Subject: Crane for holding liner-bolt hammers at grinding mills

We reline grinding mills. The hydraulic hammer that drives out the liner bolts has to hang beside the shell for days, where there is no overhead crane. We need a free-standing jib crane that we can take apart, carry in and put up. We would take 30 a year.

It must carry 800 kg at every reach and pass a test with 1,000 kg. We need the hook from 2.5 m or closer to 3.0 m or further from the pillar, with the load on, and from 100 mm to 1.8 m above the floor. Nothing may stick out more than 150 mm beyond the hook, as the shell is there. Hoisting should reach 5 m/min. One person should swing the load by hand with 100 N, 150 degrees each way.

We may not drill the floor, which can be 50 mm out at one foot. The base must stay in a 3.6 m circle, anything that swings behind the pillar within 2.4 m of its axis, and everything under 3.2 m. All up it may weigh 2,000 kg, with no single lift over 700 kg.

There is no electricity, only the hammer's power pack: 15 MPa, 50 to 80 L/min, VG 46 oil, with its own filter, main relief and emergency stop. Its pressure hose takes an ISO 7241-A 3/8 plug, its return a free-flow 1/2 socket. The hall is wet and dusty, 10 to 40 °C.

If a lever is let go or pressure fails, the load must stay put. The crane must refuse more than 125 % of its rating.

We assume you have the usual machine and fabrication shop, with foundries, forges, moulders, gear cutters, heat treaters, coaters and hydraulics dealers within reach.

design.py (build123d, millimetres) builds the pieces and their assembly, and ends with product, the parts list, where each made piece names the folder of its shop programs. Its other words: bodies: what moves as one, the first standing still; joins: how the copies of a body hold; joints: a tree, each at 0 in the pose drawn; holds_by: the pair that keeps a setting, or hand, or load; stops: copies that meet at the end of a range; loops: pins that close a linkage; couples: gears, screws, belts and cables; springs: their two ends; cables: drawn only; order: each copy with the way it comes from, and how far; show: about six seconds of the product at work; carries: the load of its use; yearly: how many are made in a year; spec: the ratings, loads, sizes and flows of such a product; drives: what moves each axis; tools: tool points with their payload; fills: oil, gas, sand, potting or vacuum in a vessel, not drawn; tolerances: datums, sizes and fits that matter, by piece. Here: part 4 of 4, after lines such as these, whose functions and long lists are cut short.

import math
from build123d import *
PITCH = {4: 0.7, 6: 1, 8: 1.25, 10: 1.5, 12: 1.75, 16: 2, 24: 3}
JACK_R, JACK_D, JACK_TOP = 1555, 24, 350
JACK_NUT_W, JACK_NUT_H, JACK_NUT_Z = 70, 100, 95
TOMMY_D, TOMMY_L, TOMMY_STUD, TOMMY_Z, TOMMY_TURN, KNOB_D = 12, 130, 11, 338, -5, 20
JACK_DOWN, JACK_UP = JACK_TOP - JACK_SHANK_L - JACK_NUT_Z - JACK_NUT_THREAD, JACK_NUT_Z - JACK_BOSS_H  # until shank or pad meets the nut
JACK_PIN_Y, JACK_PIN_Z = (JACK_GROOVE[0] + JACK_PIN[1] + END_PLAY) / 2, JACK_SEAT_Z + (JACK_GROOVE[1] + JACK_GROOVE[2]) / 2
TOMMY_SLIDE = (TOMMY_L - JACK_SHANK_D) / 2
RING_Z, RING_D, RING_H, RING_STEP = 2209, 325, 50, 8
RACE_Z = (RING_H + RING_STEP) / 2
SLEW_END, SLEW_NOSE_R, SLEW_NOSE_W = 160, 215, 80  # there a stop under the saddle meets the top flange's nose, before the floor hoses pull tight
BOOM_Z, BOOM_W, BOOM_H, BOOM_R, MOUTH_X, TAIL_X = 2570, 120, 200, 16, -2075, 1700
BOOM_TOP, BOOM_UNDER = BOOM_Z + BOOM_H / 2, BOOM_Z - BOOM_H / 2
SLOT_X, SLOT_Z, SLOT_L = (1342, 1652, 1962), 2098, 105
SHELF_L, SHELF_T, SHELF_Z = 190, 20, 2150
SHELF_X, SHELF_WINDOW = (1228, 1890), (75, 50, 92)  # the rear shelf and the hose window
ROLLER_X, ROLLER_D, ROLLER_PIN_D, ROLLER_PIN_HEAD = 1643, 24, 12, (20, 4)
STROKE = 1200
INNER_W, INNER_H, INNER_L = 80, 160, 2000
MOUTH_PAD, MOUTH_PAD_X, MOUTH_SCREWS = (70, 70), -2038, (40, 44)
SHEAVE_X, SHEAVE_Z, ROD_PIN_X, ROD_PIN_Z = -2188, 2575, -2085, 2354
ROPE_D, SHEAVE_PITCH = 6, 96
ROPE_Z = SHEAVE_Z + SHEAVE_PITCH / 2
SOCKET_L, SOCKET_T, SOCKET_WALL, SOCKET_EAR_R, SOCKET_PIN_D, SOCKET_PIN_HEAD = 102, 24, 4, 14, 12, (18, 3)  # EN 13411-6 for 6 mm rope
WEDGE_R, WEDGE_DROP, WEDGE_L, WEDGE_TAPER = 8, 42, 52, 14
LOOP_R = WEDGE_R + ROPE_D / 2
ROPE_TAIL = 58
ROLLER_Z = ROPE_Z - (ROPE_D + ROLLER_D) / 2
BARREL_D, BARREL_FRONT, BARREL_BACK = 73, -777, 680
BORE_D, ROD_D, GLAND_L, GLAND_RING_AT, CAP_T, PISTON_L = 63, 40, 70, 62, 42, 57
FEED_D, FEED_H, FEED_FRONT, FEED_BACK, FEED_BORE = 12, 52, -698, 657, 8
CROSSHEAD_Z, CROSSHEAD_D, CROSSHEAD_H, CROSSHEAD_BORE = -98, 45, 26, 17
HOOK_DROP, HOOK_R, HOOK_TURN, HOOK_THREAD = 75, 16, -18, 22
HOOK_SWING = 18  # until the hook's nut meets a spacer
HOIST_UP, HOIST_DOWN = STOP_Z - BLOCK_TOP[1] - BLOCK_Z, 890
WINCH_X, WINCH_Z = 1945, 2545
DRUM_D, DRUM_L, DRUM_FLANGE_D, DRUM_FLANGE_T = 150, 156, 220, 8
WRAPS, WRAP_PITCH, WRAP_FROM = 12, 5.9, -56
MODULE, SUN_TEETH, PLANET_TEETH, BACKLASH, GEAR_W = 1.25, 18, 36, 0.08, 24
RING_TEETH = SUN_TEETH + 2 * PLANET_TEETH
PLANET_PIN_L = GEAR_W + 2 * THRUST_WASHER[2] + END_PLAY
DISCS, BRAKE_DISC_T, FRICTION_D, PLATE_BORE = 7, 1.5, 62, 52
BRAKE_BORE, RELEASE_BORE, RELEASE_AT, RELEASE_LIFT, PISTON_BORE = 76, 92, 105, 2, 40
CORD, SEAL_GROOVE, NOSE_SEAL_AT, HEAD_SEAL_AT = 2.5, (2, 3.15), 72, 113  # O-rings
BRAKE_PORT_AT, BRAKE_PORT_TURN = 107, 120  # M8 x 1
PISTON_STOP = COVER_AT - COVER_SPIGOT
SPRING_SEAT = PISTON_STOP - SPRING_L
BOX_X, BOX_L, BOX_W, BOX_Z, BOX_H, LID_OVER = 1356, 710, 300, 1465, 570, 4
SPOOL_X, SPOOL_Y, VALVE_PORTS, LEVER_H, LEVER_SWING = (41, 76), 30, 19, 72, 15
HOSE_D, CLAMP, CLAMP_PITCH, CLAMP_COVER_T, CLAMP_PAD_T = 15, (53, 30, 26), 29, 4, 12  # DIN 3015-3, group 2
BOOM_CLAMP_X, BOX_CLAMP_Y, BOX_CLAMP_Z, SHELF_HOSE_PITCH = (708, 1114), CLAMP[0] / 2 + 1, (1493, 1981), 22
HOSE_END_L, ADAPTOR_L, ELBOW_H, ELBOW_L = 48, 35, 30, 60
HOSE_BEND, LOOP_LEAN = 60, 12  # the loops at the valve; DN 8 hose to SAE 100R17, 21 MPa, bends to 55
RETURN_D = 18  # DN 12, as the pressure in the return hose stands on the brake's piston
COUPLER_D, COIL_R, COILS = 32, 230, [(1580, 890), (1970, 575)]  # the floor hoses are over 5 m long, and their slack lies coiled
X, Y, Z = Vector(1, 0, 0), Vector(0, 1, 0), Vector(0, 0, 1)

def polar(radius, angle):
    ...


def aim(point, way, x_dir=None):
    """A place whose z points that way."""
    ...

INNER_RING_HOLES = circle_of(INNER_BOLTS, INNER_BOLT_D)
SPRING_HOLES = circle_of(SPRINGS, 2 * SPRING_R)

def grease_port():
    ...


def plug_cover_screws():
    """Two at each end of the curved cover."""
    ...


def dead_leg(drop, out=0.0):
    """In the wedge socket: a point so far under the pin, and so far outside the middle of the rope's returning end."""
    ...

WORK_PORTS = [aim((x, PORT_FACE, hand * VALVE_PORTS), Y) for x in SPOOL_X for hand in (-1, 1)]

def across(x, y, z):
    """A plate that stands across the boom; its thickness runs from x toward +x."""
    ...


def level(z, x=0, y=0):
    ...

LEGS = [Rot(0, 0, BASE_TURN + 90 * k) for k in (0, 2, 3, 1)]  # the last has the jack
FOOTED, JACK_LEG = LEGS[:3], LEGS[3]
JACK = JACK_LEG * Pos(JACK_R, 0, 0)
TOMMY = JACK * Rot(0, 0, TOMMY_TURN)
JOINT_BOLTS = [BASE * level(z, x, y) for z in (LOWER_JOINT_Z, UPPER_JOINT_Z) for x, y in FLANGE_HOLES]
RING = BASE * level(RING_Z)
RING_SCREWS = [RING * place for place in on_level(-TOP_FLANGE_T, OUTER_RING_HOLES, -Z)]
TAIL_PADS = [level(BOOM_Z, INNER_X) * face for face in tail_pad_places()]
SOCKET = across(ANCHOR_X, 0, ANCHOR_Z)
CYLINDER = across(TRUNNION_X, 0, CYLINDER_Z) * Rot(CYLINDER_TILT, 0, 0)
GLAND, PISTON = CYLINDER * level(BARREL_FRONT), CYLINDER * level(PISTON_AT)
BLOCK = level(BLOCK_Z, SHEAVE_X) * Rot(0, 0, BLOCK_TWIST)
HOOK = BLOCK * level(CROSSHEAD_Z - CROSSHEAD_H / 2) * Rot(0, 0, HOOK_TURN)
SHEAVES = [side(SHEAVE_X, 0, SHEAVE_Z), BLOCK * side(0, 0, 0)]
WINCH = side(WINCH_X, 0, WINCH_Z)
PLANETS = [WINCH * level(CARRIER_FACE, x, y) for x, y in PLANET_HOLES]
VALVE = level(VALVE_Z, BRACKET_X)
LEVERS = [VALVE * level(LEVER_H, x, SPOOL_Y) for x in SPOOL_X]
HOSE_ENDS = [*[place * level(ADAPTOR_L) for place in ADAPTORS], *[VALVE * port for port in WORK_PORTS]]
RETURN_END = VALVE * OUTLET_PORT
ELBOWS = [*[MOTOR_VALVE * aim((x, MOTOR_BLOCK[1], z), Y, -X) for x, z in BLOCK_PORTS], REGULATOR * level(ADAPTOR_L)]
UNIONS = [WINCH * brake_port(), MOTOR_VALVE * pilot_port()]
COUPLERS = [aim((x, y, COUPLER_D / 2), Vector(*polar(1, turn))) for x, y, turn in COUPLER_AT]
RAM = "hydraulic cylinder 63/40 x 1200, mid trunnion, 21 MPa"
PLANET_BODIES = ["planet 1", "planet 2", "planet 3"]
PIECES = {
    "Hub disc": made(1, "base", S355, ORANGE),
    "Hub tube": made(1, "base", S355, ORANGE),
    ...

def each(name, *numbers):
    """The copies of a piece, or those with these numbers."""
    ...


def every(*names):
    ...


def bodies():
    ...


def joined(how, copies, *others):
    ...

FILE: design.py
def paired(how, copies, others):
    return [[copy, other, how] for copy, other in zip(copies, others)]


def heading(place, way=Z):
    return tuple(round(v, 6) for v in (place * Pos(way)).position - place.position)


def spot(place, x=0, y=0, z=0):
    return tuple(round(v, 3) for v in (place * Pos(x, y, z)).position)


def put(copies, way=Z, travel=60, **more):
    return {"put": [copies] if isinstance(copies, str) else copies, "from": tuple(way), "travel": travel, **more}


def first(*copies):
    return {"put": list(copies)}


def group(name, *steps):
    return {"group": name, "steps": list(steps)}


def from_both_sides(name, travel, way=Y):
    """The first half of the copies from the near side, the rest from the far side."""
    copies = each(name)
    return [put(copies[:len(copies) // 2], -Vector(way), travel), put(copies[len(copies) // 2:], way, travel)]


LEG_TUBES = [*each("Leg tube"), "Jack leg tube-1"]

# All welds are MAG: fillets (10 mm round the columns at their flanges), filled chamfers on the leg sleeves, and full butt welds under the column neck and over the slew stop. Their beads and the butt welds' bevels are left off
WELDS = [
    *joined("weld", ["Hub disc-1", "Column flange-1"], "Hub tube-1"),
    *joined("weld", each("Hub cheek"), "Hub tube-1", "Hub disc-1", "Column flange-1"),
    *joined("weld", each("Column flange", 2, 3), "Lower column-1"),
    *joined("weld", ["Column flange-4", "Column neck-1"], "Upper column-1"),
    ["Top flange-1", "Column neck-1", "weld"],
    *[join for k, tube in enumerate(LEG_TUBES, 1) for join in joined("weld", each("Leg ear", 2 * k - 1, 2 * k), tube, f"Leg bridge-{k}", f"Leg sleeve-{k}")],
    *[join for k in (1, 2, 3) for join in joined("weld", [f"Leg end plate-{k}", f"Foot web-{k}"], f"Leg tube-{k}", f"Foot pad-{k}")],
    *joined("weld", ["Jack leg tube-1", "Jack nut-1"], "Jack end plate-1"),
    *joined("weld", [*every("Collar side", "Collar plate", "Hanger", "Saddle cheek", "Lifting eye", "Housing side"), *each("Clamp pad", 1, 2)], "Outer boom-1"),
    *joined("weld", every("Saddle cheek", "Saddle rib", "Slew stop"), "Saddle plate-1"),
    *paired("weld", each("Saddle rib"), each("Saddle cheek", 1, 1, 2, 2)),
    *joined("weld", each("Saddle cross rib"), "Saddle plate-1", *each("Saddle cheek")),
    *joined("weld", every("Housing shelf", "Winch seat"), *each("Housing side")),
    ["Boom flange-1", "Inner boom-1", "weld"],
    *joined("weld", each("Head cheek"), "Head plate-1", "Rope anchor-1", "Block stop-1", *each("Rope keeper")),
    *joined("weld", every("Box side", "Box end"), "Box floor-1", "Box lid-1"),
    *joined("weld", each("Box end"), *each("Box side")),
    *joined("weld", each("Box rail"), "Box lid-1"),
    *paired("weld", each("Box lug"), each("Box side")),
    *joined("weld", [*each("Clamp pad", 3, 4, 5, 6), "Bracket pad-1"], "Box end-1"),
]
FITS = [
    *paired("press", each("Sheave bearing outer"), each("Sheave", 1, 1, 2, 2)),
    *joined("press", every("Drum bearing outer", "Drum seal"), "Drum barrel-1"),
    *joined("press", [*every("Planet pin", "Carrier dowel"), "Drum bearing inner-1"], "Planet carrier-1"),
    *paired("press", each("Needle bearing"), each("Planet")),
    *joined("press", each("Brake dowel"), "Brake housing-1"),
    ["Sun bearing inner-1", "Sun shaft-1", "press"],
    ["Jack pad pin-1", "Jack pad-1", "press"],
    ["Hook pin-1", "Hook-1", "press"],
    ["Rope wraps-1", "Drum barrel-1", "linked"],
]


def leg_steps(k):
    out, left = Vector(heading(LEGS[k - 1], X)), Vector(heading(LEGS[k - 1], Y))
    steps = [first(LEG_TUBES[k - 1]), put(f"Leg ear-{2 * k - 1}", -left), put(f"Leg ear-{2 * k}", left), put(f"Leg sleeve-{k}", left, 140), put(f"Leg bridge-{k}", out, 120)]
    if k <= len(FOOTED):
        steps += [put(f"Leg end plate-{k}", out), put(f"Foot web-{k}", -Z), put(f"Foot pad-{k}", -Z)]
    else:
        bar = Vector(heading(TOMMY, X))
        steps += [put("Jack end plate-1", out), put("Jack nut-1", out), put("Jack screw-1", Z, 220), put("Jack pad-1", -Z), put("Jack pad pin-1", out),
                  put("Tommy bar-1", bar, 120), put("Ball knob-1", -bar), put("Ball knob-2", bar)]
    return [group(f"leg {k}", *steps), put(f"@leg {k}", out, 250), put(each("Leg pin", 2 * k - 1, 2 * k), -left, 175), put(each("Leg pin circlip", 2 * k - 1, 2 * k), left, 25)]


def beside_column(copy, place, rise):
    """A fastener comes in from the side and then along its axis."""
    out = Vector(place.position.X, place.position.Y).normalized()
    return {"put": [copy], "path": [(0, 0, rise), tuple(round(v) for v in out * 250)]}


def through_window(copy, x, y):
    """A fastener comes in through the saddle's window and then down."""
    return {"put": [copy], "path": [(0, 0, 45), (-math.copysign(20, x), 0, 0), (0, math.copysign(250, y), 0)]}


def column_joint(*numbers):
    return [beside_column(f"Column {part}-{k}", JOINT_BOLTS[k - 1], rise) for k in numbers for part, rise in (("bolt", -65), ("washer", 30), ("nut", 30))]


def sheave_steps(k):
    way = Vector(heading(SHEAVES[k - 1]))
    bearing = lambda n: [f"Sheave bearing inner-{n}", f"Sheave bearing outer-{n}"]
    return group(f"sheave {k}", first(f"Sheave-{k}"), put(bearing(2 * k - 1), -way, 30), put(bearing(2 * k), way, 30))


INNER_BOOM = every("Inner boom", "Boom flange", "Tail shim", "Tail pad", "Tail screw")
DRAWN_OUT = {"aside": {copy: (-300, 0, 0) for copy in INNER_BOOM}}
BLOCK_NEAR = Vector(heading(BLOCK, -Y))

BASE_STEPS = [
    first("Hub disc-1"), put("Hub tube-1"),
    *[put(each("Hub cheek", 2 * k - 1, 2 * k), heading(leg, X), 220) for k, leg in enumerate(LEGS, 1)],
    put("Column flange-1"),
    *[step for k in (1, 2, 3, 4) for step in leg_steps(k)],
    group("lower column", first("Lower column-1"), put("Column flange-2", -Z), put("Column flange-3")), put("@lower column"), *column_joint(1, 2, 3, 4),
    group("upper column", first("Upper column-1"), put("Column flange-4", -Z), group("ring seat", first("Column neck-1"), put("Top flange-1")), put("@ring seat")), put("@upper column"), *column_joint(5, 6, 7, 8),
    put(every("Slew outer ring", "Slew inner ring", "Slew balls", "Slew seal")), put("Grease nipple-1", heading(RING * grease_port()), 20),
    *[put(f"Slew cover screw-{k}", heading(RING * place), 15) for k, place in enumerate(plug_cover_screws(), 1)],
    *[beside_column(f"Outer ring {part}-{k}", place, -50) for k, place in enumerate(RING_SCREWS, 1) for part in ("washer", "screw")],
]
BOOM_STEPS = [
    first("Outer boom-1"), put("Collar plate-1", -Z), put("Collar plate-2"), *from_both_sides("Collar side", 30), *from_both_sides("Hanger", 30), put(each("Lifting eye")), put(each("Clamp pad", 1, 2), -Z),
    group("saddle", first("Saddle plate-1"), put(each("Saddle cross rib")), *from_both_sides("Saddle cheek", 120), *from_both_sides("Saddle rib", 100), put("Slew stop-1", -Z)), put("@saddle", -Z, 250),
    *from_both_sides("Housing side", 30), put(each("Housing shelf"), -Z, 150), put("Winch seat-1"),
    put("Rope roller-1", X, 90), put("Roller pin-1", -Y, 170), put("Roller circlip-1", Y, 20), put("Grease nipple-2", Z, 20),
    group("inner boom", first("Inner boom-1"), put("Boom flange-1", -X),
          *[put(copies, heading(face), 30) for k, face in enumerate(TAIL_PADS, 1) for copies in (f"Tail shim-{k}", f"Tail pad-{k}", each("Tail screw", 3 * k - 2, 3 * k - 1, 3 * k))]),
    put("@inner boom", -X, INNER_L),
    *[put(each(name), -X, 110, **DRAWN_OUT) for name in ("Mouth shim", "Mouth pad", "Side shim", "Side pad")],
    put(each("Mouth screw", 1, 2, 3, 4), -Z, 40), put(each("Mouth screw", 5, 6, 7, 8), Z, 40), put(each("Mouth screw", 9, 10), -Y, 40), put(each("Mouth screw", 11, 12), Y, 40),
    group("head", first("Head cheek-1"), put(every("Rope anchor", "Rope keeper", "Block stop"), Y), put("Head cheek-2", Y), put("Head plate-1", X, 100)),
    put("@head", -X, 120), put(each("Head washer"), -X, 140), put(each("Head screw"), -X, 170),
    sheave_steps(1), put("@sheave 1", -X - Z, 180), put(each("Head pin spacer"), -X, 130), put("Head pin-1", -Y, 120),
    put([copy for copy in every(*PIECES) if PIECES[copy.rpartition("-")[0]][2].get("bought") == RAM], -Z, 150), put("Holding valve-1", heading(CYLINDER, -Y)),
    *from_both_sides("Trunnion pin", 45), *from_both_sides("Trunnion screw", 30), put("Head pin-2", -Y, 120), put(each("Head pin circlip"), Y, 20),
]
WINCH_STEPS = [
    first("Planet carrier-1"), put(each("Carrier dowel"), Y, 30), put("Oil plug-1", Y, 20), put(["Drum bearing inner-1", "Drum bearing outer-1"], -Y, 30),
    put(each("Thrust washer", 1, 3, 5), -Y, 20),
    *[step for k in (1, 2, 3) for step in (group(f"planet {k}", first(f"Planet-{k}"), put(f"Needle bearing-{k}", -Y, 30)), put(f"@planet {k}", -Y, 30))],
    put(each("Thrust washer", 2, 4, 6), -Y, 20), put(each("Planet pin"), -Y, 60),
    # The drum is pressed on while a sleeve over the carrier backs the bearing's outer ring; the seal follows from the far end
    put("Drum barrel-1", -Y, 80), put("Drum seal-1", Y, 50), put("Drum flange-1", Y, 40), put(each("Drum screw", 1, 2, 3, 4, 5, 6), Y, 40),
    put("Rope clamp-1", -Z, 50), put(each("Rope clamp screw"), -Y, 160), {"put": ["Rope wraps-1"], "in_place": "wound"},
    put(["Drum bearing inner-2", "Drum bearing outer-2"], -Y, 40), put("Drum seal-2", -Y, 30), put("Drum flange-2", -Y, 30), put(each("Drum screw", 7, 8, 9, 10, 11, 12), -Y, 30),
    put("Winch far side-1", Y, 30), put(each("Carrier screw"), Y, 35), put(every("Winch foot bar", "Tie bar"), -Y, 200), put(each("Foot bar bolt", 1, 2), Y, 35), put(each("Tie screw", 1, 2), Y, 30),
    put("Winch motor side-1", -Y, 30), put(each("Foot bar bolt", 3, 4), -Y, 35), put(each("Tie screw", 3, 4), -Y, 30),
    group("brake", first("Brake housing-1"), put(each("Brake dowel"), Y, 45),
          group("sun shaft", first("Sun shaft-1"), put(["Sun bearing inner-1", "Sun bearing outer-1"], Y, 70), put("Sun circlip-1", Y, 55),
                put("Sun key-1", X, 20), put("Brake hub-1", -Y, 80)),
          put("@sun shaft", -Y, 180),
          *[put(f"{name}-{k}", -Y, 120) for k in range(1, DISCS + 2) for name in ("Brake plate", "Friction disc") if k <= PIECES[name][0]],
          group("brake piston", first("Brake piston-1"), put("Piston nose ring-1", Y, 65), put("Piston head ring-1", -Y, 15)), put("@brake piston", -Y, 100),
          put(each("Brake spring"), -Y, 40), put("Coupling-1", -Y, 100)),
    put("@brake", -Y, 160), put("Cover gasket-1", -Y, 30), put("Motor cover-1", -Y, 30), put(each("Cover screw"), -Y, 55), put("Motor gasket-1", -Y, 30),
    group("motor", first("Motor-1", "Motor shaft-1"), put("Motor key-1", X, 20)), put("@motor", -Y, 70), put(each("Motor screw"), -Y, 150),
    put("Counterbalance valve-1"), put(each("Motor block screw")), put(each("Hose elbow", 1, 2)), *[put(f"Pilot union-{k}", heading(place), 20) for k, place in enumerate(UNIONS, 1)],
]
BOX_STEPS = [
    first("Box floor-1"), *from_both_sides("Box side", 30), *from_both_sides("Box end", 30, X), *from_both_sides("Box lug", 30), put([*each("Clamp pad", 3, 4, 5, 6), "Bracket pad-1"], -X),
    put(each("Ballast rod"), Z, 600), *[put(plate, Z, 600) for plate in each("Ballast plate")], put(each("Ballast nut"), Z, 320), put("Box lid-1"), put(each("Box rail")),
]
BLOCK_STEPS = [
    first("Block cheek-2"), put("Block axle-1", BLOCK_NEAR), put("Axle spacer-1", BLOCK_NEAR, 90), sheave_steps(2), put("@sheave 2", BLOCK_NEAR, 90), put("Axle spacer-2", BLOCK_NEAR, 90),
    group("hook", first("Crosshead-1"), put(["Hook-1", "Hook latch-1"], -Z), put(["Thrust bearing seat-1", "Thrust bearing race-1"]), put("Hook nut-1"), put("Hook pin-1", heading(HOOK, X), 30)), put("@hook", BLOCK_NEAR, 100),
    put(each("Block bolt"), -BLOCK_NEAR, 110), put(each("Block spacer"), BLOCK_NEAR, 100), put("Block cheek-1", BLOCK_NEAR), put(each("Block nut"), BLOCK_NEAR, 30),
]
ORDER = [
    *BASE_STEPS,
    group("boom", *BOOM_STEPS, group("winch", *WINCH_STEPS), put("@winch", Z, 100), put(each("Winch screw"), Z, 280)),
    put("@boom", Z, 100), *[through_window(f"Inner ring {part}-{k}", *hole) for k, hole in enumerate(INNER_RING_HOLES, 1) for part in ("washer", "bolt")],
    group("counterweight", *BOX_STEPS), put("@counterweight", -Z, 120),
    *[put(each(name, *numbers), way, 65) for numbers, way in (((1, 3), -Y), ((2, 4), Y)) for name in ("Rail washer", "Rail bolt")], *from_both_sides("Rail shim", 160, X),
    *[{"put": [f"Rail nut-{k}"], "path": [(0, y, 0), (x, 0, 0)]} for k, (x, y) in enumerate(((-150, 25), (-150, -25), (170, 25), (170, -25)), 1)],
    group("valve", first("Valve body-1", *each("Valve lever")), put(each("Hose end", 3, 4, 5, 6), Y, 30), put("Return hose end-1", -Z, 30), put("Flow regulator-1", Y, 30), put("Hose elbow-3", Y, 30), put("Valve bracket-1", -X), put(each("Bracket screw", 3, 4, 5), -X, 30)),
    put("@valve", -X, 160), put(each("Bracket screw", 1, 2), -X, 30), put(each("Port adaptor", 1, 2), X, 30), put(each("Hose end", 1, 2), X, 30),
    *[put(each(name, *numbers), way, 50) for numbers, way in (((1, 2), -Z), ((3, 4, 5, 6), -X)) for name in ("Hose clamp", "Clamp cover", "Clamp bolt")],
    put(every("Pressure plug", "Return socket"), Z),
    group("hook block", *BLOCK_STEPS), put("@hook block", -Z, 100),
    put(every("Wedge socket", "Socket wedge"), -Z, 150), put("Socket pin-1", -X, 130), put("Socket circlip-1", X, 15),
]


def via(body, place, z=0, way=Z):
    """A cable's point on a part's axis."""
    return [body, spot(place, z=z), heading(place, way)]


def hose(*points, d=HOSE_D):
    return {"d": d, "finish": "black rubber", "through": [p if isinstance(p[0], str) else ["boom", *p] for p in points]}


def up_the_box(port, lane, belly):
    """From a work port of the valve in a loop to the box, and through both clamps, between the rails and through the shelf. The four lanes are -1.5 to 1.5."""
    end = VALVE * port
    (x, _, z), clamp_x, shelf_x = spot(end), BOX_X - CLAMP_PAD_T - CLAMP[2] / 2, SHELF_X[0] + SHELF_WINDOW[0]
    y, shelf_y = math.copysign(BOX_CLAMP_Y + (abs(lane) - 1) * CLAMP_PITCH, lane), lane * SHELF_HOSE_PITCH
    loop = Pos(x, belly - HOSE_BEND, z) * Rot(0, -LOOP_LEAN, 0) * across(0, 0, HOSE_BEND)
    return [via("boom", end, HOSE_END_L - 20), *round_sheave("boom", loop, 270, 300, 330, 360, radius=HOSE_BEND), ((round(0.9 * clamp_x + 0.1 * x), y + 76, 1363), (-0.1, -0.9, 1)),
            *[((clamp_x, y, level_z + rise), (0, 0, 1)) for level_z in BOX_CLAMP_Z for rise in (-16, 16)], ((clamp_x - 5, 0.2 * y + 0.8 * shelf_y, BOX_Z + BOX_H + 3), (-0.3, (shelf_y - y) / 60, 1)),
            ((shelf_x, shelf_y, SLOT_Z + 20), (0, 0, 1)), ((shelf_x, shelf_y, SHELF_Z + 35), (0, 0, 1))]


def to_cylinder(end, y):
    z = BOOM_UNDER - CLAMP_PAD_T - CLAMP[2] / 2
    return [*[((x + run, y, z), (-1, 0, 0)) for x in BOOM_CLAMP_X[::-1] for run in (25, -25)], ((200, y, z - 12), (-1, 0, -0.12)), ((-280, y / 2, spot(end)[2] - 3), (-1, 0, -0.12)),
            via("cylinder", end, HOSE_END_L + 10, -Z), via("cylinder", end, HOSE_END_L - 20, -Z)]


def to_winch(elbow, y, out):
    ferrule = elbow * aim((ELBOW_L, 0, ELBOW_H), X)
    return [((1520, y, 2300), (1, 0, 0.1)), ((1765, y, 2420), (0.05, -0.4, 1)), ((1748, -out, 2560), (0.1, -0.7, 1)), via("boom", ferrule, 25, -Z), via("boom", ferrule, -20, -Z)]


def coil(centre, start, end, d=HOSE_D):
    """Laps on the floor between two angles, each on the one before."""
    hand = 1 if end > start else -1
    return [((round(centre[0] + polar(COIL_R, a)[0], 1), round(centre[1] + polar(COIL_R, a)[1], 1), round(d / 2 + (d + 1) * abs(a - start) / 360, 1)), (*polar(1, a + 90 * hand), 0))
            for a in range(start, end + hand, 45 * hand)]


def to_floor(start, hanging, lying, end, d=HOSE_D):
    return hose(via("boom", start, -20), via("boom", start, 15), *hanging, *[["base", *p] for p in lying], via("base", end, -20), via("base", end, 20), d=d)


def round_sheave(body, place, *angles, radius=SHEAVE_PITCH / 2):
    """The rope on a sheave, or a hose in a loop, anticlockwise as seen from the near side."""
    return [[body, spot(place, *polar(radius, a)), heading(place, Vector(*polar(1, a + 90)))] for a in angles]


LEAD_Y = -(WRAP_FROM + WRAPS * WRAP_PITCH)
# From the drum through the boom, over the head sheave, round the block's sheave, and up to the wedge socket.
ROPE = {"d": ROPE_D, "finish": "#55554e paint", "through": [
    ["boom", (WINCH_X, LEAD_Y, ROPE_Z), (-1, 0, 0)], ["boom", (ROLLER_X, LEAD_Y, ROPE_Z), (-1, 0, 0)],
    *round_sheave("inner boom", SHEAVES[0], 90, 135, 180), *round_sheave("hook block", SHEAVES[1], 180, 225, 270, 315, 360),
    ["inner boom", spot(SOCKET, 0, -SOCKET_L), (0, 0, 1)],
    *round_sheave("inner boom", SOCKET * Pos(LOOP_R, -WEDGE_DROP) * Rot(0, 180, 0), 0, 45, 90, 135, 180 + WEDGE_TAPER, radius=LOOP_R),
    ["inner boom", spot(SOCKET, *dead_leg(SOCKET_L)), heading(SOCKET, Vector(*polar(1, 270 - WEDGE_TAPER)))], ["inner boom", spot(SOCKET, 2 * ROPE_D, -SOCKET_L - ROPE_TAIL), (0, 0.2, -1)]]}

HOOK_MM_A_DEGREE = math.pi * (DRUM_D + ROPE_D) / 360 / 2  # two falls
HOOK_SEAT = spot(HOOK, z=-HOOK_DROP - HOOK_R)
WINCH_AXIS = heading(WINCH)
PAYLOAD = 800


def winding(turn):
    """The drum at that angle, with what its rope turns."""
    run = turn * (DRUM_D + ROPE_D)
    return {"winch": turn, "rope roller": round(run / (ROLLER_D + ROPE_D)), "head sheave": round(run / SHEAVE_PITCH), "block sheave": round(run / SHEAVE_PITCH / 2)}


product = {
    "name": "Pillar jib crane, 800 kg, with telescopic boom and hydraulic winch",
    "yearly": 30,
    "pieces": {name: spec if "bought" in spec else {"folder": name.lower().replace(" ", "_"), **spec} for name, (_, _, spec) in PIECES.items()},
    "bodies": bodies(),
    "joins": WELDS + FITS,
    # The dowel holes are drilled and reamed with the carrier on its pilot and screwed to the far side; the two are marked and stay a pair
    "tolerances": {"together": [["Planet carrier", "Winch far side"]]},
    "joints": [
        # By hand, from stop to stop; the floor hoses pay out from their coils
        {"name": "slew", "type": "hinge", "on": "base", "moves": "boom", "at": (0, 0, RING_Z + RACE_Z), "axis": (0, 0, 1), "range": [-SLEW_END, SLEW_END], "holds_by": "hand"},
        {"name": "telescope", "type": "slide", "on": "boom", "moves": "inner boom", "at": (MOUTH_PAD_X, 0, BOOM_Z), "axis": (-1, 0, 0), "range": [0, STROKE]},
        # The trunnion rocks by only half a degree, as the rod's eye follows the head
        {"name": "trunnion", "type": "hinge", "on": "boom", "moves": "cylinder", "at": spot(CYLINDER), "axis": WINCH_AXIS},
        {"name": "rod", "type": "slide", "on": "cylinder", "moves": "rod", "at": spot(GLAND), "axis": heading(CYLINDER, -Z), "range": [0, STROKE]},
        # The ranges of winch and hoist are those with the boom drawn in; at full reach the drum pays out 1,200 mm more rope
        {"name": "winch", "type": "hinge", "on": "boom", "moves": "drum", "at": spot(WINCH), "axis": WINCH_AXIS, "range": [round(-HOIST_UP / HOOK_MM_A_DEGREE), round(HOIST_DOWN / HOOK_MM_A_DEGREE)]},
        {"name": "hoist", "type": "cord", "on": "inner boom", "moves": "hook block", "at": spot(SOCKET, 0, -SOCKET_L), "axis": (0, 0, -1), "range": [-HOIST_UP, HOIST_DOWN]},
        {"name": "hook swing", "type": "hinge", "on": "hook block", "moves": "crosshead", "at": spot(BLOCK, z=CROSSHEAD_Z), "axis": heading(SHEAVES[1]), "range": [-HOOK_SWING, HOOK_SWING], "holds_by": "hand"},
        {"name": "hook swivel", "type": "hinge", "on": "crosshead", "moves": "hook", "at": spot(HOOK), "axis": (0, 0, 1), "holds_by": "hand"},
        {"name": "head sheave", "type": "hinge", "on": "inner boom", "moves": "head sheave", "at": spot(SHEAVES[0]), "axis": heading(SHEAVES[0])},
        {"name": "block sheave", "type": "hinge", "on": "hook block", "moves": "block sheave", "at": spot(SHEAVES[1]), "axis": heading(SHEAVES[1])},
        {"name": "rope roller", "type": "hinge", "on": "boom", "moves": "rope roller", "at": (ROLLER_X, 0, ROLLER_Z), "axis": WINCH_AXIS},
        {"name": "sun", "type": "hinge", "on": "boom", "moves": "sun", "at": spot(WINCH), "axis": WINCH_AXIS},
        *[{"name": body, "type": "hinge", "on": "boom", "moves": body, "at": spot(place, z=PLANET_PIN_L / 2), "axis": WINCH_AXIS} for body, place in zip(PLANET_BODIES, PLANETS)],

        {"name": "brake release", "type": "slide", "on": "boom", "moves": "brake piston", "at": spot(WINCH, z=NOSE_SEAL_AT), "axis": WINCH_AXIS, "range": [0, RELEASE_LIFT]},
        # The springs in the valve bring the levers back to the middle
        *[{"name": body, "type": "hinge", "on": "boom", "moves": body, "at": spot(place), "axis": (1, 0, 0), "range": [-LEVER_SWING, LEVER_SWING], "holds_by": "hand"}
          for body, place in zip(PIECES["Valve lever"][1], LEVERS)],
        {"name": "levelling", "type": "screw", "on": "base", "moves": "jack", "at": spot(JACK, z=JACK_NUT_Z), "axis": (0, 0, 1), "pitch": PITCH[JACK_D],
         "range": [360 * mm / PITCH[JACK_D] for mm in (-JACK_DOWN, JACK_UP)]},
        {"name": "pad swivel", "type": "hinge", "on": "jack", "moves": "jack pad", "at": spot(JACK, z=JACK_PIN_Z), "axis": (0, 0, 1)},
        {"name": "tommy bar", "type": "slide", "on": "jack", "moves": "tommy bar", "at": spot(JACK, z=TOMMY_Z), "axis": heading(TOMMY, X), "range": [-TOMMY_SLIDE, TOMMY_SLIDE], "holds_by": "hand"},
    ],
    "loops": [{"between": ["rod", "inner boom"], "at": (ROD_PIN_X, 0, ROD_PIN_Z), "axis": WINCH_AXIS}],
    "stops": [
        *[{"joint": "slew", "at": hand * SLEW_END, "between": ["Slew stop-1", "Top flange-1"]} for hand in (-1, 1)],
        {"joint": "telescope", "at": 0, "between": ["Cylinder piston-1", "Cylinder barrel-1"]},
        {"joint": "telescope", "at": STROKE, "between": ["Cylinder piston-1", "Cylinder gland-1"]},
        {"joint": "hoist", "at": -HOIST_UP, "between": ["Block cheek-1", "Block stop-1"]},
        {"joint": "brake release", "at": 0, "between": ["Brake piston-1", f"Brake plate-{DISCS + 1}"]},
        {"joint": "brake release", "at": RELEASE_LIFT, "between": ["Brake piston-1", "Motor cover-1"]},
        *[{"joint": "tommy bar", "at": hand * TOMMY_SLIDE, "between": [knob, "Jack screw-1"]} for hand, knob in zip((1, -1), each("Ball knob"))],
    ],
    # The motor drives the sun shaft, and that the planets and the drum. Telescoping out also lifts the hook by half the stroke
    "couples": [
        {"follows": "hoist", "drive": "winch", "ratio": HOOK_MM_A_DEGREE, "drum": "Drum barrel-1"},
        *[{"follows": body, "drive": "winch", "ratio": RING_TEETH / PLANET_TEETH, "between": [planet, "Drum barrel-1"]} for body, planet in zip(PLANET_BODIES, each("Planet"))],
        {"follows": "sun", "drive": "planet 1", "ratio": -PLANET_TEETH / SUN_TEETH, "between": ["Sun shaft-1", "Planet-1"]},
    ],
    "springs": [{"copy": copy, "from": ["brake piston", spot(WINCH, *hole, SPRING_SEAT)], "to": ["boom", spot(WINCH, *hole, PISTON_STOP)]} for copy, hole in zip(each("Brake spring"), SPRING_HOLES)],
    # At 10 L/min. Cylinder: 31.2 cm2 at 3.5 MPa, and at the 4 MPa of its port relief; inward it pulls 0.6 of that. Rope and pads ask 10 kN at full reach.
    # With the block on its stop the cylinder stalls at half the rope's breaking load and a fifth of the rod's buckling load.
    # Winch: 80 cm3 at 6.5 MPa, and at the 7.7 MPa of the port relief that limits the hook's load to 990 kg; 85 % in the motor (70 % from rest), 5 : 1 and 95 % in the gears, 96 % in the reeving.
    # Brake: twelve springs of 348 N press 14 wet faces at a mean radius of 28.5 mm; at a friction of 0.1 they hold 166 N m on the sun shaft, or 830 N m at the drum.
    "drives": [
        {"joint": "telescope", "by": ["Cylinder barrel-1", "Cylinder rod-1"], "rated": 10900, "peak": 12400, "speed": 53},
        {"joint": "winch", "by": ["Motor-1", "Motor shaft-1"], "rated": 335, "peak": 395, "speed": 143, "brake": True},
    ],
    "tools": [{"on": "Hook-1", "at": HOOK_SEAT, "payload_kg": PAYLOAD}],
    "carries": [{"on": ["Hook-1"], "newtons": round(PAYLOAD * 9.81)}],
    # Gears and brake run in ISO VG 150 without friction modifiers, filled up to the plug in the carrier
    "fills": [{"in": "Drum barrel-1", "of": "mineral oil", "litres": 0.3}],
    # Supply: oil at 15 MPa from the hammer's power pack, which has the filter, the main relief and the emergency stop; the flow regulator takes 10 L/min of it; the crane has no electrics
    # P and T: two floor hoses, DN 8 from the pressure plug to the valve's inlet, with its relief, and DN 12 from its outlet to the open return socket.
    # Both spools open their work ports to T in the middle position.
    # Telescope lever: two hoses to the cylinder's port block; the feed pipe takes the upper one to the rod side, and the holding valve locks the cap side.
    # Hoist lever: two hoses to the counterbalance valve on the motor; in both directions its shuttle opens the brake through the pilot hose.
    "cables": [
        ROPE,
        hose(*up_the_box(WORK_PORTS[0], 0.5, 215), *to_cylinder(HOSE_ENDS[1], CLAMP_PITCH / 2)),
        hose(*up_the_box(WORK_PORTS[1], -0.5, 163), *to_cylinder(HOSE_ENDS[0], -CLAMP_PITCH / 2)),
        hose(*up_the_box(WORK_PORTS[2], 1.5, 225), *to_winch(ELBOWS[0], 0, 114)),
        hose(*up_the_box(WORK_PORTS[3], -1.5, 163), *to_winch(ELBOWS[1], -1.5 * SHELF_HOSE_PITCH, 138)),
        to_floor(ELBOWS[2] * aim((ELBOW_L, 0, ELBOW_H), X), [((1370, 150, 950), (0.05, 0.2, -1)), ((1380, 250, 660), (0.03, 0.4, -1))],
                 [((1380, 365, 390), (0.02, 0.45, -1)), ((1385, 480, 150), (0, 0.55, -1)), ((1365, 670, 15), (-0.1, 1, -0.15)), *coil(COILS[0], 180, -630)], COUPLERS[0]),
        to_floor(RETURN_END * level(HOSE_END_L), [((1355, 35, 950), (-0.05, 0.2, -1)), ((1320, 110, 680), (-0.1, 0.4, -1))],
                 [((1300, 230, 380), (-0.08, 0.45, -1)), ((1275, 345, 165), (0, 0.45, -1)), ((1450, 385, 10), (1, -0.05, 0)), *coil(COILS[1], -90, 720, RETURN_D),
                  ((2185, 720, 40), (-0.4, 1, -0.3)), ((2130, 825, 10), (-0.4, 1, 0)), ((2140, 955, 55), (0.75, 1, 1.2)),
                  ((2127, 1070, 115), (-0.5, 1, 0)), ((2085, 1160, 60), (-0.8, 1, -1.5))], COUPLERS[1], RETURN_D),
        {"d": 6, "finish": "black rubber", "through": [via("boom", UNIONS[0], 8), via("boom", UNIONS[0], 18), ["boom", spot(WINCH, -80, 108, 130), heading(WINCH, Vector(-1, -0.4, 1.2))], ["boom", spot(WINCH, -92, 80, 163), heading(WINCH, Vector(0.2, -1, 0.4))], via("boom", UNIONS[1], 18, -Z), via("boom", UNIONS[1], 8, -Z)]},
    ],
    "order": ORDER,
    "show": [
        {"move": {"brake release": RELEASE_LIFT, "hoist lever": LEVER_SWING}, "seconds": 0.2},
        {"move": winding(900), "seconds": 0.9},
        {"move": {"hoist lever": -LEVER_SWING}, "seconds": 0.2},
        {"move": winding(-500), "seconds": 1.1},
        {"move": {"brake release": 0, "hoist lever": 0, "telescope lever": LEVER_SWING}, "seconds": 0.2},
        {"move": {"telescope": STROKE}, "seconds": 1.1},
        {"move": {"slew": 75, "telescope lever": 0, "hook swivel": 90}, "seconds": 1.2},
        {"move": {"slew": 0, "telescope": 0, "telescope lever": -LEVER_SWING, "hook swivel": 0}, "seconds": 1.3},
        {"move": {"brake release": RELEASE_LIFT, "hoist lever": LEVER_SWING, "telescope lever": 0}, "seconds": 0.2},
        {"move": winding(0), "seconds": 0.7},
        {"move": {"brake release": 0, "hoist lever": 0}, "seconds": 0.2},
    ],
    "spec": {
        "grams": 1400000,
        "loads": [{"on": "Hook-1", "newtons": round(1.25 * PAYLOAD * 9.81), "way": (0, 0, -1), "at": HOOK_SEAT}, {"in": "Cylinder barrel-1", "bar": 180}],
        "flows": [
            {"of": "hydraulic oil", "bar": 150, "in": spot(HOSE_ENDS[1], z=10), "out": spot(CYLINDER, 0, (ROD_D + BORE_D) / 4, FEED_FRONT), "bore": 6},
            {"of": "hydraulic oil", "bar": 150, "in": spot(HOSE_ENDS[0], z=10), "out": spot(CYLINDER, z=BARREL_BACK - CAP_T + 8), "bore": 6},
            {"of": "hydraulic oil", "bar": 150, "in": spot(UNIONS[0], z=3), "out": spot(WINCH, (BRAKE_BORE + RELEASE_BORE) / 4, 0, BRAKE_PORT_AT), "bore": 2},
        ],
    },
}
